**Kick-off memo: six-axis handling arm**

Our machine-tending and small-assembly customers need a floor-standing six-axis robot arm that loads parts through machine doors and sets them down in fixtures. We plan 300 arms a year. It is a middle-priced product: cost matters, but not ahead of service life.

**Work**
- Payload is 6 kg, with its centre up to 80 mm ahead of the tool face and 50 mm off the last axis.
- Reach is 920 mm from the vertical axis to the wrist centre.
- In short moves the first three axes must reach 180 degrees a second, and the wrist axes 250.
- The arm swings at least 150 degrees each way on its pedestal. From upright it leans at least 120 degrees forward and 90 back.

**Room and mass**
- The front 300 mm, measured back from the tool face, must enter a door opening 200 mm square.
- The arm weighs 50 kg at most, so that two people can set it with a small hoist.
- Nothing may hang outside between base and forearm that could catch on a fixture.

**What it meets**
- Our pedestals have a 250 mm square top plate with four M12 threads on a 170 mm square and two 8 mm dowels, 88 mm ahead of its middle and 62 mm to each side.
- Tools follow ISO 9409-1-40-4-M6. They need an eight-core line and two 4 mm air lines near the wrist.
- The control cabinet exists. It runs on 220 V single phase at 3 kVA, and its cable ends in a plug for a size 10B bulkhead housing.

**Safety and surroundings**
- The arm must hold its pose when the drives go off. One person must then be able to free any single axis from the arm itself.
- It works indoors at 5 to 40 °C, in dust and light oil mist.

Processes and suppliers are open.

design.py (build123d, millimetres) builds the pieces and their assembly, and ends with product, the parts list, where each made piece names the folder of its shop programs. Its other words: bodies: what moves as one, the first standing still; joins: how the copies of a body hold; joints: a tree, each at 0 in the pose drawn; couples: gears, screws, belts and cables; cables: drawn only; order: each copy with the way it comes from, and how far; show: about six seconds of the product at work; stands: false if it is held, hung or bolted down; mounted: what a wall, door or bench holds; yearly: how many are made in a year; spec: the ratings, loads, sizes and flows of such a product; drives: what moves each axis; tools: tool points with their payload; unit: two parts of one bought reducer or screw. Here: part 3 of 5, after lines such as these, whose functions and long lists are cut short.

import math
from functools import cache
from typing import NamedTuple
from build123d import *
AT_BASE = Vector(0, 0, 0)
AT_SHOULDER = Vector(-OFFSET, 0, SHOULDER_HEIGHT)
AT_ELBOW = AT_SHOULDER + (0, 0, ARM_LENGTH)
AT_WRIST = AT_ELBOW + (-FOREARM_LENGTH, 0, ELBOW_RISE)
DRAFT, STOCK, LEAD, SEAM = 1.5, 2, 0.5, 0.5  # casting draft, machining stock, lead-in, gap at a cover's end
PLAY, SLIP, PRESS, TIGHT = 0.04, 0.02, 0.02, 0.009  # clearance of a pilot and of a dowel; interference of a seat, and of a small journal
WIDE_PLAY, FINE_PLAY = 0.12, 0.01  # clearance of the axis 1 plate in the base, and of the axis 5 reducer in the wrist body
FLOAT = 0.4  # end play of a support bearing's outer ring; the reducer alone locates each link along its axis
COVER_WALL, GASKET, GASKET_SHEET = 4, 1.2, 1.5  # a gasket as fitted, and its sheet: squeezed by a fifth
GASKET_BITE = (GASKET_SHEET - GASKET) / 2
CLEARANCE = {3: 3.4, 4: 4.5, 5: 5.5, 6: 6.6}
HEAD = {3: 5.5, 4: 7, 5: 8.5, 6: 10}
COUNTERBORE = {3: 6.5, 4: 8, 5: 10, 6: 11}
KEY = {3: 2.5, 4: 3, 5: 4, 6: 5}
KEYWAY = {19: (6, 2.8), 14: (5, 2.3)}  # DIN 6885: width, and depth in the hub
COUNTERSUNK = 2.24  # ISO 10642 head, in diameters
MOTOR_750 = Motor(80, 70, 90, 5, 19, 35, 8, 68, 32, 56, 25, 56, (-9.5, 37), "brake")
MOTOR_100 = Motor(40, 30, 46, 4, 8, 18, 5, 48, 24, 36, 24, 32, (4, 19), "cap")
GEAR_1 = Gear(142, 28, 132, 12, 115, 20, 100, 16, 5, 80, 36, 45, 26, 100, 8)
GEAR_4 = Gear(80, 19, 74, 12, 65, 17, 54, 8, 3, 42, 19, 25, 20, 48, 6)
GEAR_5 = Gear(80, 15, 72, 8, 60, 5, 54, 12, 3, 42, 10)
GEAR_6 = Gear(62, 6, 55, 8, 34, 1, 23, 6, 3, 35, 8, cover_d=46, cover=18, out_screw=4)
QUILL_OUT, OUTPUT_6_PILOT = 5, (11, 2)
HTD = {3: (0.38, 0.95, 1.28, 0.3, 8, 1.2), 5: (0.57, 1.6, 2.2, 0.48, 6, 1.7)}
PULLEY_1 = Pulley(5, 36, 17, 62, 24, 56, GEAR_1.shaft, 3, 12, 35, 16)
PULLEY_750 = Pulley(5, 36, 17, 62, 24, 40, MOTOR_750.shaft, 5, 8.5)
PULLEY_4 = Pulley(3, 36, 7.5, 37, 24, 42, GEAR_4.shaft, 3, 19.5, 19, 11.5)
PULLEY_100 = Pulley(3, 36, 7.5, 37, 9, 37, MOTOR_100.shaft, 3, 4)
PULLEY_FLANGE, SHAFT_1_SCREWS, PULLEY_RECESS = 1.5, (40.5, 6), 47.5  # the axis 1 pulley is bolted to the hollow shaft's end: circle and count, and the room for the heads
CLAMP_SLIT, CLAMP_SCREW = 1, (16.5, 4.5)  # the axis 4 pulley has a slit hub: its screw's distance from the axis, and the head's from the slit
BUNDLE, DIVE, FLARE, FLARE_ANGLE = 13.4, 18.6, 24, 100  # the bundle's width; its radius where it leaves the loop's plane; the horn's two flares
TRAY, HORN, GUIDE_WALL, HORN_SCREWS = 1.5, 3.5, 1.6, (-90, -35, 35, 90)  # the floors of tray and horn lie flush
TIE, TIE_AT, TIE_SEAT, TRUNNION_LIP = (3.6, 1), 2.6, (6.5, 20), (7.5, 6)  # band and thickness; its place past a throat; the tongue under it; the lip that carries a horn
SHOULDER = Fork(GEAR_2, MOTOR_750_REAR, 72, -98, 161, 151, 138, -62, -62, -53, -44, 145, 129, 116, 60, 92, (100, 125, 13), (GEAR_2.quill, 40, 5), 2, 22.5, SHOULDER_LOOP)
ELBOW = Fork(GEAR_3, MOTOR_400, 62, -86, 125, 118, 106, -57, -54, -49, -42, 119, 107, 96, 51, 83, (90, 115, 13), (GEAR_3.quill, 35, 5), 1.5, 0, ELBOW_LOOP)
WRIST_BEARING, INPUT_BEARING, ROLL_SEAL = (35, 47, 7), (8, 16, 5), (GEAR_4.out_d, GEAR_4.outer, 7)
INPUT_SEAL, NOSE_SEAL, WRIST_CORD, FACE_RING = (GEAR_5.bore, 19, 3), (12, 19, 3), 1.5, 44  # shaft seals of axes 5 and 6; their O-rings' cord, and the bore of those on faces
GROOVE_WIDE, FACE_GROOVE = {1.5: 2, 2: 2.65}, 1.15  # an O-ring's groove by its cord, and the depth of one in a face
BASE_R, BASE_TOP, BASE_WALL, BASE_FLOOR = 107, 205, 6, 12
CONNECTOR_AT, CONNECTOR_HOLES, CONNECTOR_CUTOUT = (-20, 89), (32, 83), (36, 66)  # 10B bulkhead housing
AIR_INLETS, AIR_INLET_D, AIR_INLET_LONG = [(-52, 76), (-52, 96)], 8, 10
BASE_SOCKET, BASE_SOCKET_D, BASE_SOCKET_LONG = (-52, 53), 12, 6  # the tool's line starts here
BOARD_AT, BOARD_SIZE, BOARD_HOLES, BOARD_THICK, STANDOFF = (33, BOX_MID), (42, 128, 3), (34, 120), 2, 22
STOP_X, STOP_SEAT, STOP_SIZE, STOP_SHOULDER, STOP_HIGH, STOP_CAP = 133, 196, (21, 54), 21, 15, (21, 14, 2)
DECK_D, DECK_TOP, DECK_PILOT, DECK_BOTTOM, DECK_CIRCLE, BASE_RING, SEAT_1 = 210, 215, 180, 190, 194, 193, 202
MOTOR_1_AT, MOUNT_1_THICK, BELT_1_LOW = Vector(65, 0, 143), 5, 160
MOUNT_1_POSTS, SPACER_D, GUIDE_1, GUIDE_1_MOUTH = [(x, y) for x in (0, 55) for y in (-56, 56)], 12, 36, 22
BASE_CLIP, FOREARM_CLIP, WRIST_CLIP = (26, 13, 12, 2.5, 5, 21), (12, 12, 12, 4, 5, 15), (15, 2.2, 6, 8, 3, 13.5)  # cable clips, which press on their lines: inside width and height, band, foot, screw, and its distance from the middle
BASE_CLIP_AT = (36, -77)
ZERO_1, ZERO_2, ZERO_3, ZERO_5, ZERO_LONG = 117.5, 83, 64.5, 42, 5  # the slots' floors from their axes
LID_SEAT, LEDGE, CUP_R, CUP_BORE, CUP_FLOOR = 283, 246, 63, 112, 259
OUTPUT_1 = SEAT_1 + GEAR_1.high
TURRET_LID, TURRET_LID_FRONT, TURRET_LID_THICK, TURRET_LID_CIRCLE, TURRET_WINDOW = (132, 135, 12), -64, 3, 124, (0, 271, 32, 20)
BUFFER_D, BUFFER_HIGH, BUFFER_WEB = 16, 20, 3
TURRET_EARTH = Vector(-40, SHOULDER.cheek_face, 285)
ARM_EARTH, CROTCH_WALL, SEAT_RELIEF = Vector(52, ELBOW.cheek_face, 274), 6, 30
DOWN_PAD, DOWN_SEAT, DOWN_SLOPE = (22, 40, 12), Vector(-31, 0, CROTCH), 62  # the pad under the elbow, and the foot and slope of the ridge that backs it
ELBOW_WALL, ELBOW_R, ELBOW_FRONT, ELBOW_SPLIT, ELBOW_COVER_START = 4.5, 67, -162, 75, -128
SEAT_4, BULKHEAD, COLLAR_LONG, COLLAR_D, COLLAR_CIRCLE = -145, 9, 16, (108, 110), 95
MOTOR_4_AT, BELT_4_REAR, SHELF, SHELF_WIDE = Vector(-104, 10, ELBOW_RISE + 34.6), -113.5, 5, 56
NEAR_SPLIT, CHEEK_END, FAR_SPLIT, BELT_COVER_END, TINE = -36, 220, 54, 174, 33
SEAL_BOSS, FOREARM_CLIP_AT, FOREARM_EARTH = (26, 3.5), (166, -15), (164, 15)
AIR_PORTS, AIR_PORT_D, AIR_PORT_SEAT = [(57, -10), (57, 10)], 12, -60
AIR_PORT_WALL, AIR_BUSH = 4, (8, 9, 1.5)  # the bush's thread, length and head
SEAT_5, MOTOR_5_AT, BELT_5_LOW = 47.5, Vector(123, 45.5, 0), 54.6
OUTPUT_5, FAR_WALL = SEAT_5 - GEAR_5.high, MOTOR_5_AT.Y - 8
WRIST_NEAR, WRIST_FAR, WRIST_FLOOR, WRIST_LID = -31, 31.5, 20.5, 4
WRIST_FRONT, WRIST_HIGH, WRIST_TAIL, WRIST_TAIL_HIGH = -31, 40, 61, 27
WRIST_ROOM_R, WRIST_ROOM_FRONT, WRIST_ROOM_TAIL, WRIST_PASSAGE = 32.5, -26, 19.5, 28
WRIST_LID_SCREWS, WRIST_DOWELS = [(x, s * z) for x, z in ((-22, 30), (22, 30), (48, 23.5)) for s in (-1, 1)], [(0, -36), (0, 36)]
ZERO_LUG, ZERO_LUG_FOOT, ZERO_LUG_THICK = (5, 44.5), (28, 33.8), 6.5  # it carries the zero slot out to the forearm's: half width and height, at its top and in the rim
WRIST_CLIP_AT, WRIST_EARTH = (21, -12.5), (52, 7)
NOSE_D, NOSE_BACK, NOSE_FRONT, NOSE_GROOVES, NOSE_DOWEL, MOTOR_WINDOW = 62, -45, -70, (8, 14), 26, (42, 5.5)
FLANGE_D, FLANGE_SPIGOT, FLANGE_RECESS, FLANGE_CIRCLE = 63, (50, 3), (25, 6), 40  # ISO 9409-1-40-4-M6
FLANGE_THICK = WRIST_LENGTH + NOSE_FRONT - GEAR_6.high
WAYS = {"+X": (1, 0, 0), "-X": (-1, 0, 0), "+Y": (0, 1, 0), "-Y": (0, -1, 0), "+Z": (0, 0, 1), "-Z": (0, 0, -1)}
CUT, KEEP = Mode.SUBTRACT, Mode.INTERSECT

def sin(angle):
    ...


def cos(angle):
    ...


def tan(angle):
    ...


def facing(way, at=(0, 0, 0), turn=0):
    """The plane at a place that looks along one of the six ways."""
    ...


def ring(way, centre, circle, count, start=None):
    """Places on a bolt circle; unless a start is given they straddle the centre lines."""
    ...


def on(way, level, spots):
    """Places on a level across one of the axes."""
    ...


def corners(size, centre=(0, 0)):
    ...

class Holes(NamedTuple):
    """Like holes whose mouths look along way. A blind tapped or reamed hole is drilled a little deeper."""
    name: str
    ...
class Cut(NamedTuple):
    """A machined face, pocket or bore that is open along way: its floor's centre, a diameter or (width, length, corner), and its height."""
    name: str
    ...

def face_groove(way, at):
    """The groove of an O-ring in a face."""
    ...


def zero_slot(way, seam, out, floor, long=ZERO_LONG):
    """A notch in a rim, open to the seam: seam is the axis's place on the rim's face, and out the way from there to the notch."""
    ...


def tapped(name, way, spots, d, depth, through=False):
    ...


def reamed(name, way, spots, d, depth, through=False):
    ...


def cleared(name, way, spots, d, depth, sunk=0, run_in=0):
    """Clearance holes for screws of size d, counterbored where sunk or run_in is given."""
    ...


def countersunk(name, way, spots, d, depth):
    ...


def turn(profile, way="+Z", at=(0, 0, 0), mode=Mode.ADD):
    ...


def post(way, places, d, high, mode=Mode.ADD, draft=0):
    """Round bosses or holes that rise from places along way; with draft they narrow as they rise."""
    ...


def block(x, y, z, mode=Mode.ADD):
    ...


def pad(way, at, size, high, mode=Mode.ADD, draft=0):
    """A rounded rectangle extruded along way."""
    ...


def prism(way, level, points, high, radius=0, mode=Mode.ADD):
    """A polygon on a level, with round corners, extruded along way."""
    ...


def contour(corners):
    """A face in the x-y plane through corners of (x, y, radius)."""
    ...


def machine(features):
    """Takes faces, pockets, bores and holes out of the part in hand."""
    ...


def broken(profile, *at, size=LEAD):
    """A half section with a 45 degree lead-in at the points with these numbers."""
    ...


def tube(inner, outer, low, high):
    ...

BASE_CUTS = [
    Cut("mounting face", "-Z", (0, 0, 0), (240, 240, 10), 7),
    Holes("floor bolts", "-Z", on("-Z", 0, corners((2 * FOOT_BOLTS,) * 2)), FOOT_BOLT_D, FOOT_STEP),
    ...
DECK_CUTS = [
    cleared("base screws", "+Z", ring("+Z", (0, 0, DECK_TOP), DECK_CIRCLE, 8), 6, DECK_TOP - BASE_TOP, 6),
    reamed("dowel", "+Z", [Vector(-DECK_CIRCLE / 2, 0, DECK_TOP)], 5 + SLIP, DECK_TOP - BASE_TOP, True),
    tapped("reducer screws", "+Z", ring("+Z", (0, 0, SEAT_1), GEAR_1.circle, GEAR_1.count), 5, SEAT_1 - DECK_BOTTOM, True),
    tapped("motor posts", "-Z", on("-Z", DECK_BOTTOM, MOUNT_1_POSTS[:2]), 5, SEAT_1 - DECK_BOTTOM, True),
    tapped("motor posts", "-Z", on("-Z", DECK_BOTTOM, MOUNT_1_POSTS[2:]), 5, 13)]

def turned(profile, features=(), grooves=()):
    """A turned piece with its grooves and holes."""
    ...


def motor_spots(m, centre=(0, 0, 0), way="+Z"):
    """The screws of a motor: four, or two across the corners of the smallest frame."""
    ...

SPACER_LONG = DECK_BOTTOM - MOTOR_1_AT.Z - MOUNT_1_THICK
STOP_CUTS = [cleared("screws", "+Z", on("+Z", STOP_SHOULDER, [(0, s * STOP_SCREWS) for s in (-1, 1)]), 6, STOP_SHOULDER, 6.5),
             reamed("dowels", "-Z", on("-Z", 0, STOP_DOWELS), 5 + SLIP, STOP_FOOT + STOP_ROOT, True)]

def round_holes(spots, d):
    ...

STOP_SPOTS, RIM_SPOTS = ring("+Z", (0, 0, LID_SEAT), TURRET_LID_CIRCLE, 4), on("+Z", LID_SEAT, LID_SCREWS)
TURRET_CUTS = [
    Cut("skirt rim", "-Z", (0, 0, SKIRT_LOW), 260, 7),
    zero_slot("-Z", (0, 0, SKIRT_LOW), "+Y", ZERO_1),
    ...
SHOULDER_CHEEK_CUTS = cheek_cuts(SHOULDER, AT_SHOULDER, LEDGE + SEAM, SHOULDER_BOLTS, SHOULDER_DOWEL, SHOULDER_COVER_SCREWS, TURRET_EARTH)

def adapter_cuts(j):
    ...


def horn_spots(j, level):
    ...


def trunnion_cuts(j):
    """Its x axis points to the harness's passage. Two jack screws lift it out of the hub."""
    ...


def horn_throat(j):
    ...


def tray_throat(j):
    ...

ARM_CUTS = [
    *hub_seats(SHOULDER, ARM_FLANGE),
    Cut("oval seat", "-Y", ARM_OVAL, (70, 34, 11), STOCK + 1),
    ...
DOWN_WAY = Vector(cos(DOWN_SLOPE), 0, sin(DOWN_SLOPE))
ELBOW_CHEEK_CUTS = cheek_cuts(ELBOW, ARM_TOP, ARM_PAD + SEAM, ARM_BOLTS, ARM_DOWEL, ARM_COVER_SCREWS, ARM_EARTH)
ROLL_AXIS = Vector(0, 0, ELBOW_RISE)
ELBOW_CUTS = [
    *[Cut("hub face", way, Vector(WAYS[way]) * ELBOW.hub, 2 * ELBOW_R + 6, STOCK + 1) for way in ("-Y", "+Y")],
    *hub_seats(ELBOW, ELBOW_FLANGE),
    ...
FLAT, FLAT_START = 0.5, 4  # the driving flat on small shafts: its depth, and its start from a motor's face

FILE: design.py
INPUT_END, INPUT_STEP = BELT_5_LOW + PULLEY_100.long - 1, SEAT_5 - SEAL_BOSS[1] - 1
JOURNAL, TRACK = INPUT_BEARING[0] + TIGHT, GEAR_5.bore - 0.02  # both are ground; the track is induction hardened under the seal's lip
INPUT_SHOULDER, TRACK_LEAD = 9.4, 0.8  # a cone leads the seal's lip from the bearing's shoulder onto the track


def input_profile(stock=0):
    """The input shaft's half section, with stock for grinding on its journals and its track."""
    journal, track, start = JOURNAL + 2 * stock, TRACK + 2 * stock, OUTPUT_5 - INPUT_BEARING[2]
    return broken([(0, start), (journal, start), (journal, OUTPUT_5), (track, OUTPUT_5), (track, SEAT_5 - TRACK_LEAD),
                   (INPUT_SHOULDER, SEAT_5), (journal, SEAT_5), (journal, FAR_SPLIT - 1), (INPUT_BEARING[0] - 0.02, FAR_SPLIT), (INPUT_BEARING[0] - 0.02, INPUT_END), (0, INPUT_END)], 1, 9)


INPUT_CUTS = [Cut("generator flat", "+X", (GEAR_5.bore / 2 - FLAT, 0, INPUT_STEP - 8), (20, 16, 3), 2),
              Cut("pulley flat", "+X", (INPUT_BEARING[0] / 2 - FLAT, 0, BELT_5_LOW + 8), (20, 16, 3), 2)]


def make_input_shaft():
    return turned(input_profile(), INPUT_CUTS)


# ================================================================ wrist
def wrist_outline():
    """The side view of the wrist body and its lid, in x and z."""
    with BuildSketch() as sketch:
        with BuildLine():
            front, tail = (WRIST_FRONT, NOSE_D / 2 + 1.5), (WRIST_TAIL, WRIST_TAIL_HIGH)
            ThreePointArc(front, (0, WRIST_HIGH), (-front[0], front[1]))
            Polyline((-front[0], front[1]), tail, (tail[0], -tail[1]), (-front[0], -front[1]))
            ThreePointArc((-front[0], -front[1]), (0, -WRIST_HIGH), (front[0], -front[1]))
            Line((front[0], -front[1]), front)
        make_face()
        fillet(sketch.vertices().group_by(Axis.X)[1], 40)
        fillet(sketch.vertices().group_by(Axis.X)[-1], 8)
    return sketch.sketch.face()


def zero_lug():
    (half, high), (wide, low) = ZERO_LUG, ZERO_LUG_FOOT
    return contour([(-wide, -low, 0), (-half, -high, 5), (half, -high, 5), (wide, -low, 0)])


def wrist_pocket():
    with BuildSketch() as sketch:
        Circle(WRIST_ROOM_R)
        with Locations((WRIST_ROOM_FRONT - 20, 0)):
            Rectangle(40, 80, mode=CUT)
        Rectangle(WRIST_TAIL - 4, 2 * WRIST_ROOM_TAIL, align=(Align.MIN, Align.CENTER))
        fillet(sketch.vertices().filter_by(lambda v: abs(v.Y) > 1), 7.5)
    return sketch.sketch.face()


WRIST_SCREWS = [spot for spot in ring("-Y", (0, WRIST_FLOOR, 0), GEAR_5.out_circle, GEAR_5.out_count) if spot.X > WRIST_ROOM_FRONT + 4]
NOSE_SPOTS = ring("-X", (NOSE_BACK, 0, 0), GEAR_6.circle, GEAR_6.count)
WRIST_CUTS = [
    countersunk("reducer screws", "-Y", WRIST_SCREWS, 3, OUTPUT_5 - WRIST_FLOOR),
    tapped("lid screws", "-Y", on("-Y", WRIST_NEAR, WRIST_LID_SCREWS), 3, 7),
    reamed("lid dowels", "-Y", on("-Y", WRIST_NEAR, WRIST_DOWELS), 3 - PRESS, 5),
    Cut("reducer pilot", "+Y", (0, OUTPUT_5, 0), GEAR_5.out_d - PLAY + FINE_PLAY, WRIST_FAR - OUTPUT_5, True),
    Cut("bearing seat", "+Y", (0, OUTPUT_5 - INPUT_BEARING[2] - FLOAT, 0), INPUT_BEARING[1], INPUT_BEARING[2] + FLOAT, True),
    Cut("bearing relief", "+Y", (0, OUTPUT_5 - INPUT_BEARING[2] - FLOAT - 0.5, 0), 13, 0.5),
    face_groove("+Y", (0, OUTPUT_5, 0)),
    zero_slot("+Y", (0, WRIST_FAR, 0), "-Z", ZERO_5),
    Cut("motor window", "-X", (WRIST_ROOM_FRONT + 7, 0, 0), (MOTOR_WINDOW[0], *MOTOR_WINDOW), WRIST_ROOM_FRONT + 7 - NOSE_BACK),
    tapped("nose screws", "-X", NOSE_SPOTS, 3, 8),
    reamed("nose dowels", "-X", on("-X", NOSE_BACK, [(0, s * NOSE_DOWEL) for s in (-1, 1)]), 3 - PRESS, 5)]


def make_wrist_body():
    with BuildPart() as part:
        extrude(facing("-Y", (0, WRIST_FAR, 0)) * wrist_outline(), WRIST_FAR - WRIST_NEAR, dir=WAYS["-Y"])
        extrude(facing("-Y", (0, WRIST_FAR, 0)) * zero_lug(), ZERO_LUG_THICK, dir=WAYS["-Y"])
        post("+X", [(NOSE_BACK, 0, 0)], NOSE_D - 0.4, WRIST_FRONT - NOSE_BACK)
        extrude(facing("-Y", (0, WRIST_FLOOR, 0)) * wrist_pocket(), WRIST_FLOOR - WRIST_NEAR, dir=WAYS["-Y"], mode=CUT)
        machine(WRIST_CUTS)
    return part.part


STUB_SHOULDER = WRIST_NEAR - NEAR_SPLIT

STUB_TOP = STUB_SHOULDER + WRIST_BEARING[2]
WRIST_LID_CUTS = [Cut("harness bore", "+Z", (0, 0, -1), WRIST_PASSAGE, STUB_TOP + 1, True),
                  countersunk("screws", "+Z", on("+Z", WRIST_LID, WRIST_LID_SCREWS), 3, WRIST_LID),
                  reamed("dowels", "+Z", on("+Z", WRIST_LID, WRIST_DOWELS), 3 + SLIP, WRIST_LID, True),
                  tapped("clip screw", "+Z", on("+Z", WRIST_LID, [WRIST_CLIP_AT]), 3, WRIST_LID, True),
                  tapped("earth stud", "+Z", on("+Z", WRIST_LID, [WRIST_EARTH]), 4, WRIST_LID, True)]


def make_wrist_lid():
    with BuildPart() as part:
        extrude(wrist_outline(), WRIST_LID, dir=(0, 0, 1))
        bore = WRIST_BEARING[0]
        turn(broken([(0, WRIST_LID), (bore + 3, WRIST_LID), (bore + 3, STUB_SHOULDER), (bore + TIGHT, STUB_SHOULDER), (bore + TIGHT, STUB_TOP), (0, STUB_TOP)], 4))
        machine(WRIST_LID_CUTS)
    return part.part


NOSE_LONG = NOSE_BACK - NOSE_FRONT
NOSE_FLOOR, NOSE_PILOT, NOSE_RING = NOSE_LONG - GEAR_6.cover, 2.8, 12
SEAL_6 = NOSE_FLOOR - NOSE_SEAL[2] - 0.2
NOSE_PROFILE = broken([(MOTOR_100.pilot, 0), (NOSE_D, 0), (NOSE_D, NOSE_LONG), (GEAR_6.cover_d, NOSE_LONG), (GEAR_6.cover_d, NOSE_FLOOR), (NOSE_SEAL[1], NOSE_FLOOR),
                       (NOSE_SEAL[1], SEAL_6), (NOSE_SEAL[1] - 4, SEAL_6), (NOSE_SEAL[1] - 4, NOSE_PILOT), (MOTOR_100.pilot, NOSE_PILOT)], 0, 1, 2, 3, 5)
NOSE_RINGS = [*(tube(NOSE_D - 1, NOSE_D + 1, z - 0.45, z + 0.45) for z in NOSE_GROOVES),
              tube(GEAR_6.cover_d - 1, GEAR_6.cover_d + 1.6 * WRIST_CORD, NOSE_RING - GROOVE_WIDE[WRIST_CORD] / 2, NOSE_RING + GROOVE_WIDE[WRIST_CORD] / 2)]
NOSE_ZERO = Holes("zero hole", "+X", [Vector(NOSE_D / 2, 0, NOSE_LONG - 5)], 3, 4, through=False)  # a two-pin gauge enters this and the flange's at the zero of axis 6
NOSE_CUTS = [cleared("screws", "-Z", ring("-Z", (0, 0, 0), GEAR_6.circle, GEAR_6.count), 3, NOSE_LONG),
             tapped("motor screws", "-Z", motor_spots(MOTOR_100), 4, 6.5),
             reamed("dowels", "-Z", [Vector(0, s * NOSE_DOWEL, 0) for s in (-1, 1)], 3 + SLIP, 4)]


def make_wrist_nose():
    return turned(NOSE_PROFILE, [*NOSE_CUTS, NOSE_ZERO], NOSE_RINGS)


FLANGE_STEP, FLANGE_BORE, FLANGE_PILOT = FLANGE_THICK - FLANGE_SPIGOT[1], GEAR_6.bore, OUTPUT_6_PILOT[0] - PLAY
FLANGE_PROFILE = broken([(FLANGE_BORE, -OUTPUT_6_PILOT[1]), (FLANGE_PILOT, -OUTPUT_6_PILOT[1]), (FLANGE_PILOT, 0),
                         (FLANGE_D, 0), (FLANGE_D, FLANGE_STEP), (FLANGE_SPIGOT[0], FLANGE_STEP), (FLANGE_SPIGOT[0], FLANGE_THICK), (FLANGE_RECESS[0], FLANGE_THICK),
                         (FLANGE_RECESS[0], FLANGE_THICK - FLANGE_RECESS[1]), (FLANGE_BORE, FLANGE_THICK - FLANGE_RECESS[1])], 1, 3, 4, 6, 7)
FLANGE_CUTS = [cleared("reducer screws", "+Z", ring("+Z", (0, 0, FLANGE_THICK - FLANGE_RECESS[1]), GEAR_6.out_circle, GEAR_6.out_count), GEAR_6.out_screw,
                       FLANGE_THICK - FLANGE_RECESS[1], 4.2, FLANGE_RECESS[1]),
               tapped("tool screws", "+Z", ring("+Z", (0, 0, FLANGE_THICK), FLANGE_CIRCLE, 4), 6, FLANGE_THICK, True),
               reamed("tool pin", "+Z", [Vector(FLANGE_CIRCLE / 2, 0, FLANGE_THICK)], 6, 7)]
FLANGE_ZERO = Holes("zero hole", "+X", [Vector(FLANGE_D / 2, 0, FLANGE_STEP / 2)], 3, 4, through=False)  # in line with the tool's pin


def make_tool_flange():
    return turned(FLANGE_PROFILE, [*FLANGE_CUTS, FLANGE_ZERO])


# ================================================================ bought pulleys
SHAFT_1_HOLES = tapped("pulley screws", "-Z", ring("-Z", (0, 0, -GEAR_1.tail), *SHAFT_1_SCREWS), PULLEY_1.screw, 7)
WEB_HOLES = cleared("screws", "-Z", ring("-Z", (0, 0, PULLEY_1.screw_at), *SHAFT_1_SCREWS), PULLEY_1.screw, PULLEY_1.shaft_end - PULLEY_1.screw_at)
CLAMP_HOLES = [cleared("clamp screw", "+Y", [Vector(*CLAMP_SCREW, PULLEY_4.screw_at)], PULLEY_4.screw, CLAMP_SCREW[1], run_in=12),
               tapped("clamp screw", "+Y", [Vector(CLAMP_SCREW[0], -CLAMP_SLIT / 2, PULLEY_4.screw_at)], PULLEY_4.screw, 14, True)]


def set_screw_hole(p):
    """It bears on the flat or the key of a solid shaft."""
    return tapped("set screw", "+X", [Vector(p.tip_d / 2, 0, p.screw_at)], p.screw, (p.tip_d - p.bore) / 2 + 1.5, True)


def keyway(bore, low, high, play=0.0, mode=CUT):
    wide, deep = KEYWAY[bore]
    block((0, bore / 2 + deep - play), (play / 10 - wide / 2, wide / 2 - play / 10), (low, high), mode)


def pulley(p):
    """Hobbed HTD teeth with round roots, flared flanks and round tips; a flange, a hub and the bore."""
    _, radius, deep, tip, flare, _ = HTD[p.pitch]
    x, y = -radius * sin(flare), radius * cos(flare)
    with BuildPart() as part:
        with BuildSketch(mode=Mode.PRIVATE) as groove:
            with BuildLine():
                ThreePointArc((x, y), (-radius, 0), (x, -y))
                Polyline((x, -y), (x + deep, -y - deep * tan(flare)), (x + deep, y + deep * tan(flare)), (x, y))
            make_face()
        with BuildSketch() as teeth:
            Circle(p.tip_d / 2)
            with PolarLocations(p.tip_d / 2 - deep + radius, p.teeth):
                add(groove.sketch, mode=CUT)
            fillet(teeth.vertices().filter_by(lambda v: math.hypot(v.X, v.Y) > p.tip_d / 2 - 0.01), tip)
        extrude(amount=p.wide)
        post("+Z", [(0, 0, p.wide)], p.flange_d, PULLEY_FLANGE)
        post("+Z", [(0, 0, p.wide)], min(p.hub_d, p.flange_d), p.long - p.wide)
        post("+Z", [(0, 0, p.shaft_end or p.wide)], p.hub_d, p.long - (p.shaft_end or p.wide))
        web = [(p.passage, 0), (p.passage, p.shaft_end), (p.bore, p.shaft_end)] if p.passage else [(p.bore + 2 * LEAD, 0), (p.bore, LEAD)]
        turn([(0, 0), *web, (p.bore, p.long - LEAD), (p.bore + 2 * LEAD, p.long), (0, p.long)], mode=CUT)
    return part.part


def make_axis_1_pulley():
    with BuildPart() as part:
        add(pulley(PULLEY_1))
        post("+Z", [(0, 0, 0)], PULLEY_RECESS, PULLEY_1.screw_at, CUT)
        machine([WEB_HOLES])
    return part.part


def make_axis_4_pulley():
    p, half = PULLEY_4, CLAMP_SLIT / 2
    low = 2 * p.screw_at - p.long - CLAMP_SLIT
    with BuildPart() as part:
        add(pulley(p))
        block((0, p.hub_d), (-p.hub_d, p.hub_d), (low, low + CLAMP_SLIT), CUT)
        block((0, p.hub_d), (-half, half), (low, p.long), CUT)
        machine(CLAMP_HOLES)
    return part.part


def make_motor_pulley(p):
    with BuildPart() as part:
        add(pulley(p))
        if p.bore in KEYWAY:
            keyway(p.bore, 0, p.long)
        machine([set_screw_hole(p)])
    return part.part


# ================================================================ bought parts
def hexagon(flats, low, high, mode=Mode.ADD):
    prism("+Z", low, [(flats / 2 / cos(30) * cos(60 * k), flats / 2 / cos(30) * sin(60 * k)) for k in range(6)], high - low, mode=mode)


def make_screw(standard, d, long):
    tip = 0.12 * d
    shank = [(0, -long), (d - 2 * tip, -long), (d, tip - long)]
    head, top, key = {
        "ISO4762": ([(d, 0), (HEAD[d], 0), (HEAD[d], 0.9 * d), (HEAD[d] - 0.2 * d, d), (0, d)], d, KEY[d]),
        "ISO7380": ([(d, 0), (1.9 * d, 0), (1.9 * d, 0.08 * d), (1.7 * d, 0.24 * d), (1.3 * d, 0.43 * d), (0.8 * d, 0.55 * d), (0, 0.55 * d)], 0.55 * d, KEY[d] - 0.5),
        "ISO10642": ([(d, (d - COUNTERSUNK * d) / 2), (COUNTERSUNK * d, 0), (0, 0)], 0, KEY[d] - 0.5),
        "ISO4026": ([(d, 0), (0, 0)], 0, d / 2)}[standard]
    with BuildPart() as part:
        turn(shank + head)
        hexagon(key, top - 0.45 * d, top, CUT)
    return part.part


def make_dowel(d, long):
    return turned(broken(tube(0, d, 0, long), 1, 2, size=0.1 * d))


def bearing_split(size):
    return size[0] + 0.32 * (size[1] - size[0])


def ball_row(size, play=0.0):
    """The balls of a support bearing in their cage, as one ring: it runs in the outer ring's groove and keeps the two rings together."""
    return Pos(0, 0, size[2] / 2) * Solid.make_torus(bearing_split(size) / 2 + 0.1, 0.13 * (size[1] - size[0]) + play)


def make_inner_ring(size):
    with BuildPart() as part:
        turn(broken(tube(size[0], bearing_split(size), 0, size[2]), 0, 3, size=0.3))
        if size != INPUT_BEARING:
            add(ball_row(size))
    return part.part


def make_outer_ring(size):
    with BuildPart() as part:
        turn(broken(tube(bearing_split(size) + 0.4, size[1], 0, size[2]), 1, 2, size=0.3))
        if size != INPUT_BEARING:
            add(ball_row(size, PLAY), mode=CUT)
    return part.part


def make_o_ring(bore, cord):
    with BuildPart() as part:
        Torus((bore + cord) / 2, cord / 2)
    return part.part


def make_lip_seal(size):
    """Its back is z = 0; the lip and the open side face the grease. The rubber rim is oversize, and grips its bore."""
    shaft, outer, wide = size[0], size[1] + 0.2, size[2]
    k = min(wide / 5, 1)
    return turned([(shaft + 2 * k, 0), (outer, 0), (outer, wide), (outer - 3 * k, wide), (outer - 3 * k, 1.5 * k), (shaft + 4 * k, 1.5 * k), (shaft + 3 * k, wide - k), (shaft - 0.3, wide - 2 * k)])


def rotor_d(m):
    return round(0.45 * m.frame)


def make_stator(m):
    """The motor's flange and wound frame, with its corners relieved for the screws."""
    with BuildPart() as part:
        block((-m.frame / 2, m.frame / 2), (-m.frame / 2, m.frame / 2), (-m.stator, 0))
        post("-Z", [(0, 0, 0)], m.circle + HEAD[m.screw] + m.frame / 20 - 2, m.stator, KEEP)
        turn(broken(tube(0, m.pilot - PLAY, 0, 2.5), 2))
        with BuildSketch(Plane.XY.offset(-m.flange)):
            with PolarLocations(m.circle / 2 + 4, 4, 45):
                SlotCenterToCenter(8, HEAD[m.screw] + 1)
        extrude(amount=-m.stator, mode=CUT)
        post("-Z", ring("+Z", (0, 0, 0), m.circle, 4), CLEARANCE[m.screw], m.flange, CUT)
        turn([(0, 3), (m.shaft + 0.06, 3), (m.shaft + 0.06, -m.flange - 2), (rotor_d(m) + 1, -m.flange - 2), (rotor_d(m) + 1, -m.stator), (0, -m.stator)], mode=CUT)
        if m.outlet == "side":
            pad("+Y", (0, m.frame / 2, -SIDE_SOCKET), (2 * m.socket[0] + ROUND_PLUG[0] + 2, ROUND_PLUG[0] + 4, 4), m.socket[1] - m.frame / 2)
            add([place * plug_nose(m, kind) for kind, place in enumerate(plug_places(m))], mode=CUT)
    return part.part


ROUND_PLUG, ANGLE_PLUG, PLUG_CABLE = (14, 24), (7, 14, 6), 3  # the angle plugs are slim enough to pass the axis 4 sleeve and the wrist cheek's tunnel
BENT_PLUG, SIDE_SOCKET, REAR_SOCKET = (26, 21, 10), 16, 4  # the bent round plug's height, and its outlet's height and reach; sockets behind a motor's face, and past its end
ROUND_NOSES, ANGLE_NOSES = (10, (10.6, 5), 6), ((4, 10), (5.4, 7), 3)  # power, encoder, depth: neither nose enters the other's socket


def plug_places(m):
    """Where a motor's power plug and encoder plug stand, in its own coordinates."""
    end = -m.stator - m.brake - m.encoder
    way, level = {"cap": ("+Y", end + 11), "side": ("+Y", -SIDE_SOCKET), "brake": ("-Z", -m.stator - 14), "rear": ("-Z", end - REAR_SOCKET)}[m.outlet]
    return [facing(way, (s * m.socket[0], m.socket[1], level)).location for s in (-1, 1)]


def plug_nose(m, kind, grip=0):
    """The keyed part that enters the socket, of kind 0 for power and 1 for the encoder; the plug's is larger by its grip."""
    noses = ANGLE_NOSES if m.small else ROUND_NOSES
    size, deep = noses[kind], noses[2]
    with BuildPart() as part:
        if isinstance(size, tuple):
            x, y = ((side + grip) / 2 for side in size)
            prism("-Z", 0, [(-x, -y), (x, -y), (x, y - 2), (x - 2, y), (-x, y)], deep)
        else:
            post("-Z", [(0, 0, 0)], size + grip, deep)
            block((size / 2 - 0.8, 9), (-9, 9), (-9, 0), CUT)
    return part.part


def make_plug(m, kind):
    with BuildPart() as part:
        add(plug_nose(m, kind, 2 * PRESS))
        if m.small:
            pad("+Z", (0, 0, 0), (*ANGLE_PLUG[:2], 1), ANGLE_PLUG[2])
        elif m.outlet == "rear":
            turn(broken(tube(0, ROUND_PLUG[0] - kind, 0, BENT_PLUG[0]), 2, size=0.5))
            post("-Y", [(0, 0, BENT_PLUG[1])], 8 - kind, BENT_PLUG[2])
        else:
            turn(broken(tube(0, ROUND_PLUG[0] - kind, 0, ROUND_PLUG[1]), 2, size=1.5))
    return part.part


def make_brake(m):
    """The spring-applied brake's housing; on the largest motors it carries both sockets."""
    low = -m.stator - m.brake
    with BuildPart() as part:
        with BuildSketch(Plane.XY.offset(low)):
            RegularPolygon(m.brake_size / 2, 8, major_radius=False, rotation=22.5)
        extrude(amount=m.brake)
        if m.outlet in ("brake", "rear"):
            for kind, place in enumerate(plug_places(m)):
                (x, y, z), top = place.position, -m.stator - 2
                post("+Z", [place.position], ROUND_PLUG[0], top - z)
                with BuildSketch(Plane.XY.offset(top)):
                    SlotCenterPoint((x / 2, y / 2), (x, y), 10)
                extrude(amount=max(z, low) - top)
                add(place * plug_nose(m, kind), mode=CUT)
        post("+Z", [(0, 0, low)], m.shaft + 0.06, m.brake, CUT)
        post("+Z", [(0, 0, low + 8)], m.brake_size - 14, 5, CUT)
    return part.part


def make_encoder(m):
    """The absolute encoder under its cap; on the smallest motor it carries both sockets."""
    top = -m.stator - m.brake
    with BuildPart() as part:
        turn(broken(tube(0, m.encoder_d, top - m.encoder, top), 1, size=2))
        if m.small:
            block((-10, 10), (0, m.socket[1]), (top - m.encoder + 4, top - m.encoder + 18))
            add([place * plug_nose(m, kind) for kind, place in enumerate(plug_places(m))], mode=CUT)
        post("-Z", [(0, 0, top)], m.encoder_d - 8, m.encoder - 8, CUT)
    return part.part


def shaft_tap(m):
    return tapped("shaft end", "+Z", [Vector(0, 0, m.reach)], 3, 7)


def make_rotor(m):
    """Shaft, magnets, brake disc and code disc. The larger shafts come with their key, the smallest has a flat and a tapped end."""
    shaft, back = m.shaft - 0.02, -m.stator - m.brake
    with BuildPart() as part:
        turn(broken(tube(0, shaft, back - 10, m.reach), 2))
        post("+Z", [(0, 0, 1 - m.stator)], rotor_d(m), m.stator - m.flange - 3.5)
        post("+Z", [(0, 0, back + 8.5)], m.brake_size - 16, 4)
        post("+Z", [(0, 0, back - 10)], m.encoder_d - 12, 1)
        if m.shaft in KEYWAY:
            keyway(m.shaft, 13, m.reach - 2, 0.3, Mode.ADD)
        else:
            block((m.shaft / 2 - FLAT, 9), (-9, 9), (FLAT_START, m.reach), CUT)
            machine([shaft_tap(m)])
    return part.part


def ring_holes(g):
    if g is GEAR_5:
        return tapped("ring", "-Z", ring("-Z", (0, 0, 0), g.circle, g.count), g.screw, 9)
    return cleared("ring", "+Z", ring("+Z", (0, 0, g.ring), g.circle, g.count), g.screw, g.ring, 3 * (g is GEAR_6))


def output_holes(g):
    return tapped("output", "+Z", ring("+Z", (0, 0, g.high), g.out_circle, g.out_count), g.out_screw or g.screw, {3: 8, 4: 10, 5: 14}[g.screw] - 2 * (g is GEAR_6), g is GEAR_6)


def teeth_top(g):
    return g.high - (8 if g.shaft else 5 if g.quill else 1)


def make_flexspline(g):
    """A hat reducer's fixed part: flexspline, outer ring of the crossed roller bearing, and a hollow unit's rear cover."""
    race, inner, top = g.out_d + 3.1, g.teeth_d - 1.2, teeth_top(g)
    back = [(inner, -1), (g.shaft + 0.06, -1), (g.shaft + 0.06, -g.cover), (g.cover_d, -g.cover), (g.cover_d, 0)] if g.shaft else [(inner, 0)]
    back = [(inner, 3), (g.quill + 0.06, 3), (g.quill + 0.06, 0)] if g.quill else back
    profile = [(g.outer - PLAY, 0), (g.outer - PLAY, g.ring), (race, g.ring), (race, 2), (g.teeth_d, 2), (g.teeth_d, top), (inner, top), *back]
    return turned(broken(profile, 0, 1), [ring_holes(g)])


def make_circular_spline(g):
    """Its output: circular spline, inner ring of the bearing, and a hollow unit's front cover."""
    race, inner = g.out_d + 3, g.teeth_d + 0.2
    front = [(g.shaft + 0.06, g.high), (g.shaft + 0.06, g.high - 7), (inner, g.high - 7)] if g.shaft else [(inner, g.high)]
    front = [(g.quill + 0.06, g.high), (g.quill + 0.06, g.high - 4), (inner, g.high - 4)] if g.quill else front
    profile = [(g.out_d - PLAY, g.high), *front, (inner, 2.1), (race, 2.1), (race, g.ring), (g.out_d - PLAY, g.ring)]
    return turned(broken(profile, 0), [output_holes(g)])


GENERATOR_HUB, GENERATOR_SCREWS, GENERATOR_WEB = 22, 8, 2  # axis 5: the hub, and its set screws' level; axis 6: the web under the end screw
GENERATOR_CUTS = [tapped("set screw", way, [Vector(WAYS[way]) * GENERATOR_HUB / 2 + (0, 0, GENERATOR_SCREWS)], 4, (GENERATOR_HUB - GEAR_5.bore) / 2 + 1, True) for way in ("+X", "+Y")]
SHAFT_6_END = MOTOR_100.reach - NOSE_LONG


def make_wave_generator(g):
    top, cam = teeth_top(g), g.teeth_d - 1.3
    hub, low, high = (g.shaft - 0.02, -g.tail, g.high - 2) if g.shaft else (g.quill, 0.5, g.high + QUILL_OUT) if g.quill else (GENERATOR_HUB, SEAT_5 - INPUT_STEP, top)
    with BuildPart() as part:
        turn(broken(tube(g.bore, hub, low, high), 1, 2))
        turn(tube(hub - 1, cam, top - round(0.16 * g.teeth_d), top))
        if g.quill:
            turn(tube(hub - 1, hub + 4, 3.1, g.high - 4.1))
            keyway(g.bore, low, high)
        elif not g.shaft:
            block((g.bore / 2 - FLAT + 0.02, g.bore / 2 + 1), (-4, 4), (low, high))
            machine(GENERATOR_CUTS)
        elif g is GEAR_1:
            machine([SHAFT_1_HOLES])
    return part.part


def make_cup_housing():
    """The axis 6 unit's case: circular spline and the outer ring of its bearing. Its screws lie in open pockets."""
    g = GEAR_6
    profile = [(g.cover_d - PLAY, -g.cover), (g.outer, g.ring), (g.teeth_d + 3.1, g.ring), (g.teeth_d + 3.1, -3), (g.teeth_d + 0.2, -3), (g.teeth_d + 0.2, -g.cover)]
    profile[1:1] = [(g.cover_d - PLAY, 0), (g.outer, 0)]
    with BuildPart() as part:
        turn(broken(profile, 0))
        machine([ring_holes(g)])
        with BuildSketch(Plane.XY.offset(g.ring - 3)):
            with PolarLocations(g.outer / 2, g.count, 180 / g.count):
                Rectangle(g.outer - g.circle, 5.8)
        extrude(amount=3, mode=CUT)
    return part.part


def make_cup_output():
    g, (pilot, deep) = GEAR_6, OUTPUT_6_PILOT
    return turned([(0, g.high - deep - LEAD), (pilot, g.high - deep - LEAD), (pilot, g.high), (g.out_d, g.high), (g.out_d, g.ring), (g.teeth_d + 3, g.ring), (g.teeth_d + 3, -2.9), (g.teeth_d, -2.9), (g.teeth_d, 1 - g.cover),
                   (g.teeth_d - 1.2, 1 - g.cover), (g.teeth_d - 1.2, g.high - 6), (0, g.high - 6)], [output_holes(g)])


def make_cup_generator():
    """A screw draws its web against the end of the motor's shaft; the nose's seal runs on its hub."""
    g, hub, low, top = GEAR_6, NOSE_SEAL[0], NOSE_PILOT - NOSE_LONG, SHAFT_6_END + GENERATOR_WEB
    with BuildPart() as part:
        turn(broken([(g.bore, low), (hub, low), (hub, top), (CLEARANCE[3], top), (CLEARANCE[3], SHAFT_6_END), (g.bore, SHAFT_6_END)], 1))
        turn(tube(hub - 1, g.teeth_d - 1.3, 1 - g.cover, 7 - g.cover))
        block((g.bore / 2 - FLAT + 0.02, g.bore / 2 + 1), (-3, 3), (FLAT_START - NOSE_LONG + LEAD, SHAFT_6_END))
    return part.part


def make_belt(p, size, apart):
    """A belt round two like pulleys on the x axis; its teeth are drawn on the free runs."""
    _, radius, *_, back = HTD[p.pitch]
    with BuildPart() as part:
        with BuildSketch():
            with Locations((apart / 2, 0)):
                SlotCenterToCenter(apart, p.tip_d + 2 * back)
                SlotCenterToCenter(apart, p.tip_d, mode=CUT)
                with GridLocations(p.pitch, p.tip_d - 0.5, int((apart - 0.62 * p.tip_d) / p.pitch), 2):
                    Circle(radius - 0.1)
        extrude(amount=size[1] / 2, both=True)
    return part.part


def make_buffer(high):
    return turned(broken([(CLEARANCE[4], 0), (BUFFER_D, 0), (BUFFER_D, high), (COUNTERBORE[4], high), (COUNTERBORE[4], BUFFER_WEB), (CLEARANCE[4], BUFFER_WEB)], 2, size=1.5))


def make_pad(size, screwed=False):
    with BuildPart() as part:
        pad("+Z", (0, 0, 0), (*size[:2], 1), size[2])
        if screwed:
            machine([cleared("screw", "+Z", [Vector(0, 0, size[2])], 4, size[2], size[2] - BUFFER_WEB)])
    return part.part


def clip_centre(size):
    """The middle of a clip's loop: how far beside its screw, and how high."""
    _, high, _, foot, _, beside = size
    return beside, foot + high / 2


def make_clip(size):
    """Its screw is the z axis, and the cables run along y."""
    wide, high, band, foot, d, _ = size
    beside, middle = clip_centre(size)
    with BuildPart() as part:
        block((-d - 1, beside), (-band / 2, band / 2), (0, foot))
        pad("+Y", (beside, -band / 2, middle), (wide + 3, high + 3, high / 2 + 1), band)
        pad("+Y", (beside, -band / 2, middle), (wide, high, high / 2 - 0.5), band, CUT)
        post("+Z", [(0, 0, 0)], CLEARANCE[d], foot, CUT)
    return part.part


def make_tie(j):
    """A cable tie through the slots of a throat's tongue and round the bundle."""
    (band, thick), high = TIE, HORN + j.loop.deep
    with BuildPart() as part:
        for grow, mode in ((thick, Mode.ADD), (0, CUT)):
            pad("+X", (TIE_AT - band / 2, 0, high / 2 - HORN), (BUNDLE + 2 * grow, high + 2 * grow, 0.2 + grow), band, mode)
        block((TIE_AT - 2.3, TIE_AT + 2.3), (BUNDLE / 2, BUNDLE / 2 + 4), (j.loop.deep - 6, j.loop.deep - 2))
    return part.part


def make_grommet(hole, bore, thick):
    return turned([(bore, -2), (hole, -2), (hole + 1.6, -0.5), (hole + 1.6, 0), (hole, 0), (hole, thick), (hole + 4, thick), (hole + 4, thick + 2), (bore, thick + 2)])


HOOD, HOOD_FLANGE, INSERT_BACK = (43, 73, 34), (43, 93, 4), -18
MODULES = ((-15, (7, 6), 4, 2, 2.5), (0, (7, 4), 4, 3, 1.6), (15, (3, 3), 9, 4, 1))  # 8, 12 and 36 poles
LEVER = ((17, 10), (46, 22), (49, 36), (27, 41), (15, 37), (13, 17))  # its side plate, along the housing and out from the plate


def make_connector_housing():
    with BuildPart() as part:
        pad("+Z", (0, 0, 0), (*HOOD_FLANGE[:2], 4), HOOD_FLANGE[2])
        pad("+Z", (0, 0, 0), (*HOOD[:2], 5), HOOD[2])
        for side in (-1, 1):
            block((side * HOOD[0] / 2 - 1.5, side * HOOD[0] / 2 + 1.5), (-11, 11), (8, HOOD[2] - 7))
        pad("+Z", (0, 0, 0), (CONNECTOR_CUTOUT[0] - 1, CONNECTOR_CUTOUT[1] - 1, 2), HOOD[2], CUT)
        post("+Z", on("+Z", 0, corners(CONNECTOR_HOLES)), CLEARANCE[4], HOOD_FLANGE[2], CUT)
    return part.part


def make_connector_insert():
    with BuildPart() as part:
        pad("+Z", (0, 0, INSERT_BACK), (CONNECTOR_CUTOUT[0] - 1, CONNECTOR_CUTOUT[1] - 1, 2), HOOD[2] - 11 - INSERT_BACK)
        with BuildSketch(Plane.XY.offset(HOOD[2] - 11)):
            for along, pitch, columns, rows, pin in MODULES:
                with Locations((0, along)), GridLocations(*pitch, columns, rows):
                    Rectangle(pin, pin)
        extrude(amount=7)
    return part.part


def make_locking_lever():
    half = HOOD[0] / 2
    with BuildPart() as part:
        for way, side in (("+X", 1), ("-X", -1)):
            prism(way, side * half, LEVER, 2.5, 2)
            post(way, [(side * half, 20, HOOD[2] - 5)], 7, 4)
        block((-half, half), (45.5, 48.5), (HOOD[2], HOOD[2] + 2))
        block((-10, 10), (47, 63), (HOOD[2], HOOD[2] + 2))
    return part.part


def make_air_inlet():
    with BuildPart() as part:
        hexagon(12, 0, 6)
        turn([(2.5, -AIR_INLET_LONG), (AIR_INLET_D, -AIR_INLET_LONG), (AIR_INLET_D, 0), (10, 0), (10, 16), (2.5, 16)])
        post("+Z", [(0, 0, 0)], 2.5, 6, CUT)
    return part.part


def make_lock_nut():
    with BuildPart() as part:
        hexagon(13, 0, 4)
        post("+Z", [(0, 0, 0)], AIR_INLET_D, 4, CUT)
    return part.part


def make_air_bush():
    """It clamps the elbow to the wall, and takes the tool's M5 fitting or a plug. The air passes through its key socket."""
    d, long, head = AIR_BUSH
    with BuildPart() as part:
        turn(broken([(0, -long), (d, -long), (d, 0), (AIR_PORT_D, 0), (AIR_PORT_D, head), (5, head), (5, head - 6.5), (0, head - 6.5)], 1, 4))
        hexagon(3, -long, 0, CUT)
    return part.part


def make_air_plug():
    with BuildPart() as part:
        turn(broken(tube(0, 5, -5, 0), 1))
        hexagon(2.5, -2.5, 0, CUT)
    return part.part


def make_air_elbow():
    with BuildPart() as part:
        block((-6, 6), (-6, 6), (-11, 0))
        post("+X", [(5, 0, -7)], 6, 6)
        post("-Z", [(0, 0, 0)], AIR_BUSH[0], 8.5, CUT)
        post("+X", [(0, 0, -7)], 2.5, 11, CUT)
    return part.part


def make_tool_socket():
    with BuildPart() as part:
        turn(broken([(0, -13), (16, -13), (16, 0), (22, 0), (22, 3), (19, 3), (19, 13), (21, 13), (21, 17), (14, 17), (14, 8), (0, 8)], 1, 8))
        post("+Z", ring("+Z", (0, 0, 8), 8, 8), 1, 6)
    return part.part


def make_base_socket():
    d, long = BASE_SOCKET_D, BASE_SOCKET_LONG
    with BuildPart() as part:
        turn(broken([(0, -long), (d, -long), (d, 0), (15, 0), (15, 3), (d, 3), (d, 13), (13, 13), (13, 17), (9, 17), (9, 8), (0, 8)], 1, 8))
        post("+Z", ring("+Z", (0, 0, 8), 5.5, 8), 0.8, 6)
    return part.part


def make_standoff():
    return turned(tube(3, 4.2, 0, STANDOFF))


SINGLE_LUG, TWIN_LUG, TOOTHED_THICK = (0.8, 4), (1, 5.6), 0.5  # ring terminals to DIN 46234 for one earth wire and for two: sheet, and barrel across


def make_ring_lug(size):
    thick, barrel = size
    with BuildPart() as part:
        post("+Z", [(0, 0, 0)], 8, thick)
        block((-2, 2), (-9, 0), (0, thick))
        block((-barrel / 2, barrel / 2), (-15, -8), (0, barrel))
        post("+Z", [(0, 0, 0)], 4.3, thick, CUT)
    return part.part


def make_toothed_washer():
    """DIN 6798 A for M4, with its teeth pressed flat"""
    with BuildPart() as part:
        with BuildSketch():
            Circle(4)
            round_holes([(0, 0)], 4.3)
            with PolarLocations(4, 11):
                Rectangle(2, 0.4, mode=CUT)
        extrude(amount=TOOTHED_THICK)
    return part.part


# ================================================================ where each copy goes, in the order of assembly
PLACES, BODIES, JOINS, SCREWS, DOWELS, STEPS = {}, {"base": []}, [], {}, {}, [[]]
BASE, ARM, ELBOW_LINK, WRIST = (Location(at) for at in (AT_BASE, AT_SHOULDER, AT_ELBOW, AT_WRIST))


def at(link, way, spot=(0, 0, 0), turn=0):
    return link * facing(way, spot, turn).location


def copies(piece, link, *places):
    names = [f"{piece}-{len(PLACES.get(piece, [])) + k + 1}" for k in range(len(places))]
    PLACES.setdefault(piece, []).extend(places)
    BODIES.setdefault(link, []).extend(names)
    return names


def put(names, way=None, travel=0, **words):
    """One step: the copies come along way, from so far off."""
    way = WAYS.get(way) if isinstance(way, str) else way
    STEPS[-1].append({"put": names, **({"from": [round(v, 6) for v in way], "travel": travel} if way else {}), **words})
    return names


def fit(piece, link, place, way=None, travel=0, **words):
    return put(copies(piece, link, *(place if isinstance(place, list) else [place])), way, travel, **words)


def aside():
    """Begins a group on the bench."""
    STEPS.append([])


def bring(group, way=None, travel=0, **words):
    steps = STEPS.pop()
    STEPS[-1].append({"group": group, "steps": steps})
    put([f"@{group}"], way, travel, **words)


def axis_of(place):
    return tuple(Plane(place).z_dir)


def named(features, name):
    return [f for f in features if isinstance(f, Holes) and f.name == name]


def seats(place, groups, lift=0, behind=False):
    """Where the heads of screws bear: in the holes' mouths or counterbores, or at their far ends."""
    return [at(place, g.way, spot) * (Pos(0, 0, -g.depth) * Rot(180, 0, 0) if behind else Pos(0, 0, lift - (g.sink[1] if len(g.sink) == 3 else 0)))
            for g in groups for spot in g.spots]


def screw(link, places, d, long, standard="ISO4762", travel=0, kind=None):
    kind = kind or {"ISO4762": "Cap screw", "ISO7380": "Button screw", "ISO10642": "Countersunk screw", "ISO4026": "Set screw"}[standard]
    piece = f"{kind} M{d}x{long}"
    SCREWS[piece] = (standard, d, long)
    return fit(piece, link, places, axis_of(places[0]), travel or long + 30)


def dowel(link, host, place, groups, long, deep):
    places, d = seats(place, groups, -deep), round(groups[0].d)
    DOWELS[f"Dowel {d}x{long}"] = (d, long)
    JOINS.extend([name, host, "press"] for name in fit(f"Dowel {d}x{long}", link, places, axis_of(places[0]), 40))


def motor(size, link, rotor, place, turn=0):
    """The four parts of a servo motor; its case is turned to where the sockets are reached."""
    case = place * Rot(0, 0, turn)
    return [*(copies(f"{part} {size}", link, case)[0] for part in ("Stator", "Brake", "Encoder")), *copies(f"Rotor {size}", rotor, place)]


def reducer(axis, fixed, output, generator, place):
    return [copies(f"{part} axis {axis}", link, place)[0] for part, link in (("Reducer case", fixed), ("Reducer output", output), ("Wave generator", generator))]


def bearing(name, outer, inner, place):
    return [*copies(f"{name} outer ring", outer, place), *copies(f"{name} inner ring", inner, place)]


def motor_screws(m, link, place, long, spots=None):
    screw(link, [at(place, "-Z", spot - (0, 0, m.flange)) for spot in spots or motor_spots(m)], m.screw, long, travel=m.stator + m.brake + m.encoder + long)


def plug(m, link, parts, case, **words):
    kind, socket = {"cap": ("Angle", 2), "side": ("Round", 0), "brake": ("Round", 1), "rear": ("Bent", 1)}[m.outlet]
    for piece, place in zip((f"{kind} plug", f"{kind} encoder plug"), plug_places(m)):
        name = fit(piece, link, case * place, **(words or dict(way=axis_of(case * place), travel=80)))[0]
        JOINS.append([name, parts[socket], "press"])  # it is pushed in against its seal, and latches


def bond(piece, link, host, places, way, travel):
    JOINS.extend([name, host, "glue"] for name in fit(piece, link, places, way, travel))


def clip(piece, size, link, place, long, travel, spacer=False):
    """A cable clip on its screw, on a spacer if it must reach out to the harness."""
    if spacer:
        fit("Spacer", link, place, axis_of(place), travel)
    place = place * Pos(0, 0, SPACER_LONG * spacer)
    fit(piece, link, place, axis_of(place), travel)
    screw(link, [place * Pos(0, 0, size[3])], size[4], long, travel=travel + long)


def pulley_on(piece, p, link, place, way, tip, long):
    name = fit(piece, link, place, way, 60)[0]
    screw(link, [at(place, "+X", (tip + long, 0, p.screw_at))], p.screw, long, "ISO4026")
    return name


def trunnion_place(j, centre):
    return at(centre, "+Y", turn=-j.loop.lean)


def fork_joint(j, label, size, axis, fixed, moving, rotor, centre, link_piece, long):
    """Reducer into the near cheek; then the hub with its adapter, the motor and the trunnion, all from the far side."""
    g, along = j.gear, at(centre, "+Y")
    seat = at(centre, "+Y", (0, j.seat, 0))
    gear = put(reducer(axis, fixed, moving, rotor, seat), "+Y", 260)
    screw(fixed, seats(seat, [ring_holes(g)]), g.screw, long[0], travel=220)
    aside()
    fit(link_piece, moving, centre)
    aside()
    adapter = fit(f"{label} adapter", moving, along)[0]
    fit(f"{label} O-ring", moving, along * Pos(0, 0, (j.adapter_front + j.seat + g.high) / 2), "-Y", 30)
    JOINS.append([fit(f"{label} shaft seal", moving, along * Pos(0, 0, j.seat + g.high + 0.3 + j.seal[2]) * Rot(180, 0, 0), "-Y", 30)[0], adapter, "press"])
    bring(f"{label} adapter", "-Y", 60)
    JOINS.append([adapter, f"{link_piece}-1", "press"])
    screw(moving, seats(along, named(adapter_cuts(j), "hub screws"), behind=True), g.screw, long[1])
    bring(link_piece, "+Y", 280)
    screw(moving, seats(along, named(adapter_cuts(j), "reducer screws")), g.screw, long[2], travel=190)
    face = at(centre, "-Y", (0, j.motor_face, 0))
    parts = put(motor(size, moving, rotor, face, j.motor_turn), "+Y", 220)
    motor_screws(j.motor, moving, face * Rot(0, 0, j.motor_turn), long[3])
    trunnion = fit(f"{label} trunnion", moving, trunnion_place(j, centre), "+Y", 80)[0]
    JOINS.append([trunnion, f"{link_piece}-1", "press"])
    screw(moving, seats(trunnion_place(j, centre), named(trunnion_cuts(j), "hub screws")), g.screw, long[4])
    rings = put(bearing(f"{label} bearing", fixed, moving, at(centre, "+Y", (0, j.gap, 0))), "+Y", 60)
    JOINS.append([rings[1], trunnion, "press"])
    return parts, gear


def far_cheek(piece, link, host, place, host_cuts, cuts):
    """The cheek goes on loose and centres itself on its bearing; its screws are tightened after the link has been swung through its range."""
    dowel(link, host, place, named(host_cuts, "cheek dowel"), 16, 8)
    fit(piece, link, place, "+Y", 70)
    screw(link, seats(place, named(cuts, "screws")), 6, 20)


def guides(j, label, fixed, moving, centre):
    """Tray and horn; the bundle is tied at the throat of each, in the open."""
    tray = fit(f"{label} tray", fixed, centre, "+Y", 50)[0]
    screw(fixed, [at(centre, "+Y", spot) for spot in on("+Y", j.cheek_face + TRAY, j.loop.ears)], 3, 8)
    place = trunnion_place(j, centre) * Pos(0, 0, j.end)
    horn = fit(f"{label} horn", moving, place, "+Y", 50)[0]
    screw(moving, [place * Pos(spot) for spot in horn_spots(j, HORN)], 3, 10, "ISO7380")
    for host, link, throat in ((tray, fixed, centre * tray_throat(j)), (horn, moving, place * horn_throat(j))):
        JOINS.append([fit(f"{label} cable tie", link, throat, in_place="tied")[0], host, "tie"])


def earth(link, place, long, travel=30, path=None, twin=False):
    """A ring lug under a toothed washer and a screw of its own. Its seat is scraped bare of paint"""
    piece, (thick, _) = ("Twin earth lug", TWIN_LUG) if twin else ("Earth lug", SINGLE_LUG)
    fit(piece, link, place, **({"path": path} if path else {"way": axis_of(place), "travel": travel}))
    fit("Toothed washer", link, place * Pos(0, 0, thick), axis_of(place), travel)
    screw(link, [place * Pos(0, 0, thick + TOOTHED_THICK)], 4, long, travel=travel + long)


# All screws go in with medium thread locker, which also seals the through holes; those in the reducers are of class 12.9.
# In the cast seats of axes 2 and 3 these engage 2 diameters, and are tightened to 6 N m (M5) and 3 N m (M4) only.
# Machined joint faces without a gasket get liquid sealant, and the bearing rings that float are greased
# The belts are endless: each is laid on from its pulleys' open ends with the motor slid in
# The harness is threaded, one plug at a time and at mid-travel, before the ties, clips and covers close. The order doesn't list it

# Axis 1: the drive is built on its plate and lowered into the base
fit("Base", "base", BASE)
BASE_EARTH = at(BASE, "-Z", (STOP_X, 0, STOP_SEAT - 14), 180)
earth("base", BASE_EARTH, 8)
aside()
fit("Axis 1 plate", "base", BASE)
SEAT = at(BASE, "+Z", (0, 0, SEAT_1))
GEAR_PARTS = {1: put(reducer(1, "base", "turret", "input 1", SEAT), "+Z", 80)}
screw("base", seats(SEAT, [ring_holes(GEAR_1)]), 5, 40)

PULLEY = at(BASE, "+Z", (0, 0, BELT_1_LOW))
DRIVEN = {1: fit("Axis 1 pulley", "input 1", PULLEY, "-Z", 60)[0]}
screw("input 1", seats(PULLEY, [WEB_HOLES]), PULLEY_1.screw, 10)
fit("Axis 1 belt", "base", at(BASE, "+Z", (0, 0, BELT_1_LOW + PULLEY_1.wide / 2)), in_place="wound")
fit("Spacer", "base", [at(BASE, "+Z", spot) for spot in on("+Z", DECK_BOTTOM - SPACER_LONG, MOUNT_1_POSTS)], "-Z", 60)
aside()
FACE = {1: at(BASE, "+Z", MOTOR_1_AT)}
fit("Axis 1 mount", "base", at(BASE, "+Z", (0, 0, MOTOR_1_AT.Z)))
fit("Base grommet", "base", at(BASE, "+Z", (0, 0, MOTOR_1_AT.Z)), "+Z", 20)
MOTOR_PARTS = {1: put(motor("750 W", "base", "rotor 1", FACE[1], -90), "-Z", 60)}
motor_screws(MOTOR_750, "base", FACE[1], 14)
DRIVING = {1: pulley_on("Large motor pulley", PULLEY_750, "rotor 1", at(BASE, "-Z", (MOTOR_1_AT.X, 0, BELT_1_LOW + PULLEY_750.wide)), "+Z", MOTOR_750.shaft / 2 + 2.5, 8)}
plug(MOTOR_750, "base", MOTOR_PARTS[1], FACE[1] * Rot(0, 0, -90))
bring("Axis 1 motor", "-Z", 80)
screw("base", [at(BASE, "-Z", spot) for spot in on("+Z", MOTOR_1_AT.Z, MOUNT_1_POSTS)], 5, 55, travel=190)
clip("Base clip", BASE_CLIP, "base", at(BASE, "-Z", (*BASE_CLIP_AT, MOTOR_1_AT.Z), -90), 50, 120, spacer=True)
bring("Axis 1 drive", path=[[0, 0, BASE_TOP - DECK_BOTTOM + 0.5], [-35, 0, 0], [0, 0, 220]])
dowel("base", "Base-1", BASE, named(BASE_CUTS, "plate dowel"), 16, 6)
screw("base", seats(BASE, named(DECK_CUTS, "base screws")), 6, 16)
fit("Axis 1 sleeve", "turret", at(BASE, "+Z", (0, 0, OUTPUT_1)), "+Z", 120)
STOP = at(BASE, "+Z", (STOP_X, 0, STOP_SEAT))
dowel("base", "Base-1", BASE, named(BASE_CUTS, "stop dowels"), 16, 8)
fit("Stop block", "base", STOP, "+Z", 70)
screw("base", seats(STOP, named(STOP_CUTS, "screws")), 6, 25)
bond("Stop cap", "base", "Stop block-1", STOP * Pos(0, 0, STOP_SHOULDER), "+Z", 40)
fit("Turret", "turret", BASE, "+Z", 90)
screw("turret", seats(BASE, named(TURRET_CUTS, "reducer screws")[:1], behind=True), 5, 20, travel=260)
fit("Turret gasket", "turret", at(BASE, "+Z", (0, 0, LID_SEAT - GASKET_BITE)), "+Z", 220)
fit("Turret lid", "turret", at(BASE, "+Z", (0, 0, LID_SEAT + GASKET)), "+Z", 220)
LID_FRONT, LID_REAR = ([at(BASE, "+Z", spot + (0, 0, GASKET + TURRET_LID_THICK)) for spot in STOP_SPOTS if spot.X * side > 0] for side in (-1, 1))
screw("turret", LID_FRONT, 4, 12, travel=220)
screw("turret", seats(BASE, named(TURRET_CUTS, "lid screws"), GASKET + TURRET_LID_THICK), 4, 12, "ISO7380", 220)  # one bonds the lid, on a seat scraped bare of paint
bond("Shoulder pad", "turret", "Turret lid-1", LID_FRONT, "+Z", 220)
fit("High buffer", "turret", LID_REAR, "+Z", 220)
screw("turret", [place * Pos(0, 0, BUFFER_WEB) for place in LID_REAR], 4, 16, travel=220)

# Axes 2 and 3
MOTOR_PARTS[2], GEAR_PARTS[2] = fork_joint(SHOULDER, "Shoulder", "750 W rear", 2, "turret", "upper arm", "rotor 2", ARM, "Upper arm", (35, 20, 16, 16, 14))
far_cheek("Shoulder cheek", "turret", "Turret-1", BASE, TURRET_CUTS, SHOULDER_CHEEK_CUTS)
earth("turret", at(BASE, "+Y", TURRET_EARTH, 90), 8, twin=True)
guides(SHOULDER, "Shoulder", "turret", "upper arm", ARM)
FACE[2], FACE[3] = at(ARM, "-Y", (0, SHOULDER.motor_face, 0)), at(ELBOW_LINK, "-Y", (0, ELBOW.motor_face, 0))
plug(SHOULDER.motor, "upper arm", MOTOR_PARTS[2], FACE[2] * Rot(0, 0, SHOULDER.motor_turn))
RIDGE = ARM * Plane(DOWN_SEAT + DOWN_WAY * (DOWN_PAD[0] / 2 + LEAD), x_dir=DOWN_WAY, z_dir=DOWN_WAY.cross(Vector(0, 1, 0))).location
bond("Down pad", "upper arm", "Upper arm-1", RIDGE, axis_of(RIDGE), 60)
PAD = seats(ARM, named(ARM_CUTS, "pad screw"))[0]
bond("Up pad", "upper arm", "Upper arm-1", PAD, "+Z", 220)
screw("upper arm", [PAD * Pos(0, 0, BUFFER_WEB)], 4, 8, travel=220)
MOTOR_PARTS[3], GEAR_PARTS[3] = fork_joint(ELBOW, "Elbow", "400 W", 3, "upper arm", "elbow", "rotor 3", ELBOW_LINK, "Elbow housing", (30, 14, 12, 14, 12))
far_cheek("Elbow cheek", "upper arm", "Upper arm-1", ARM, ARM_CUTS, ELBOW_CHEEK_CUTS)
earth("upper arm", at(ARM, "+Y", ARM_EARTH, -90), 8, twin=True)
guides(ELBOW, "Elbow", "upper arm", "elbow", ELBOW_LINK)

# Axis 4
aside()
SEAT = at(ELBOW_LINK, "-X", ROLL_AXIS + (SEAT_4, 0, 0))
GEAR_PARTS[4] = put(reducer(4, "elbow", "forearm", "input 4", SEAT))
PULLEY = at(ELBOW_LINK, "-X", ROLL_AXIS + (BELT_4_REAR, 0, 0))
DRIVEN[4] = fit("Axis 4 pulley", "input 4", PULLEY, "+X", 60)[0]
screw("input 4", seats(PULLEY, CLAMP_HOLES[:1]), PULLEY_4.screw, 12)
JOINS.append([DRIVEN[4], GEAR_PARTS[4][2], "clamp"])
bring("Axis 4 reducer", "-X", 90)
screw("elbow", seats(SEAT, [ring_holes(GEAR_4)]), 3, 25)
dowel("elbow", "Elbow housing-1", ELBOW_LINK, named(ELBOW_CUTS, "collar dowel"), 10, 5.5)
aside()
COLLAR = at(ELBOW_LINK, "-X", ROLL_AXIS + (ELBOW_FRONT, 0, 0))
fit("Roll collar", "elbow", COLLAR)
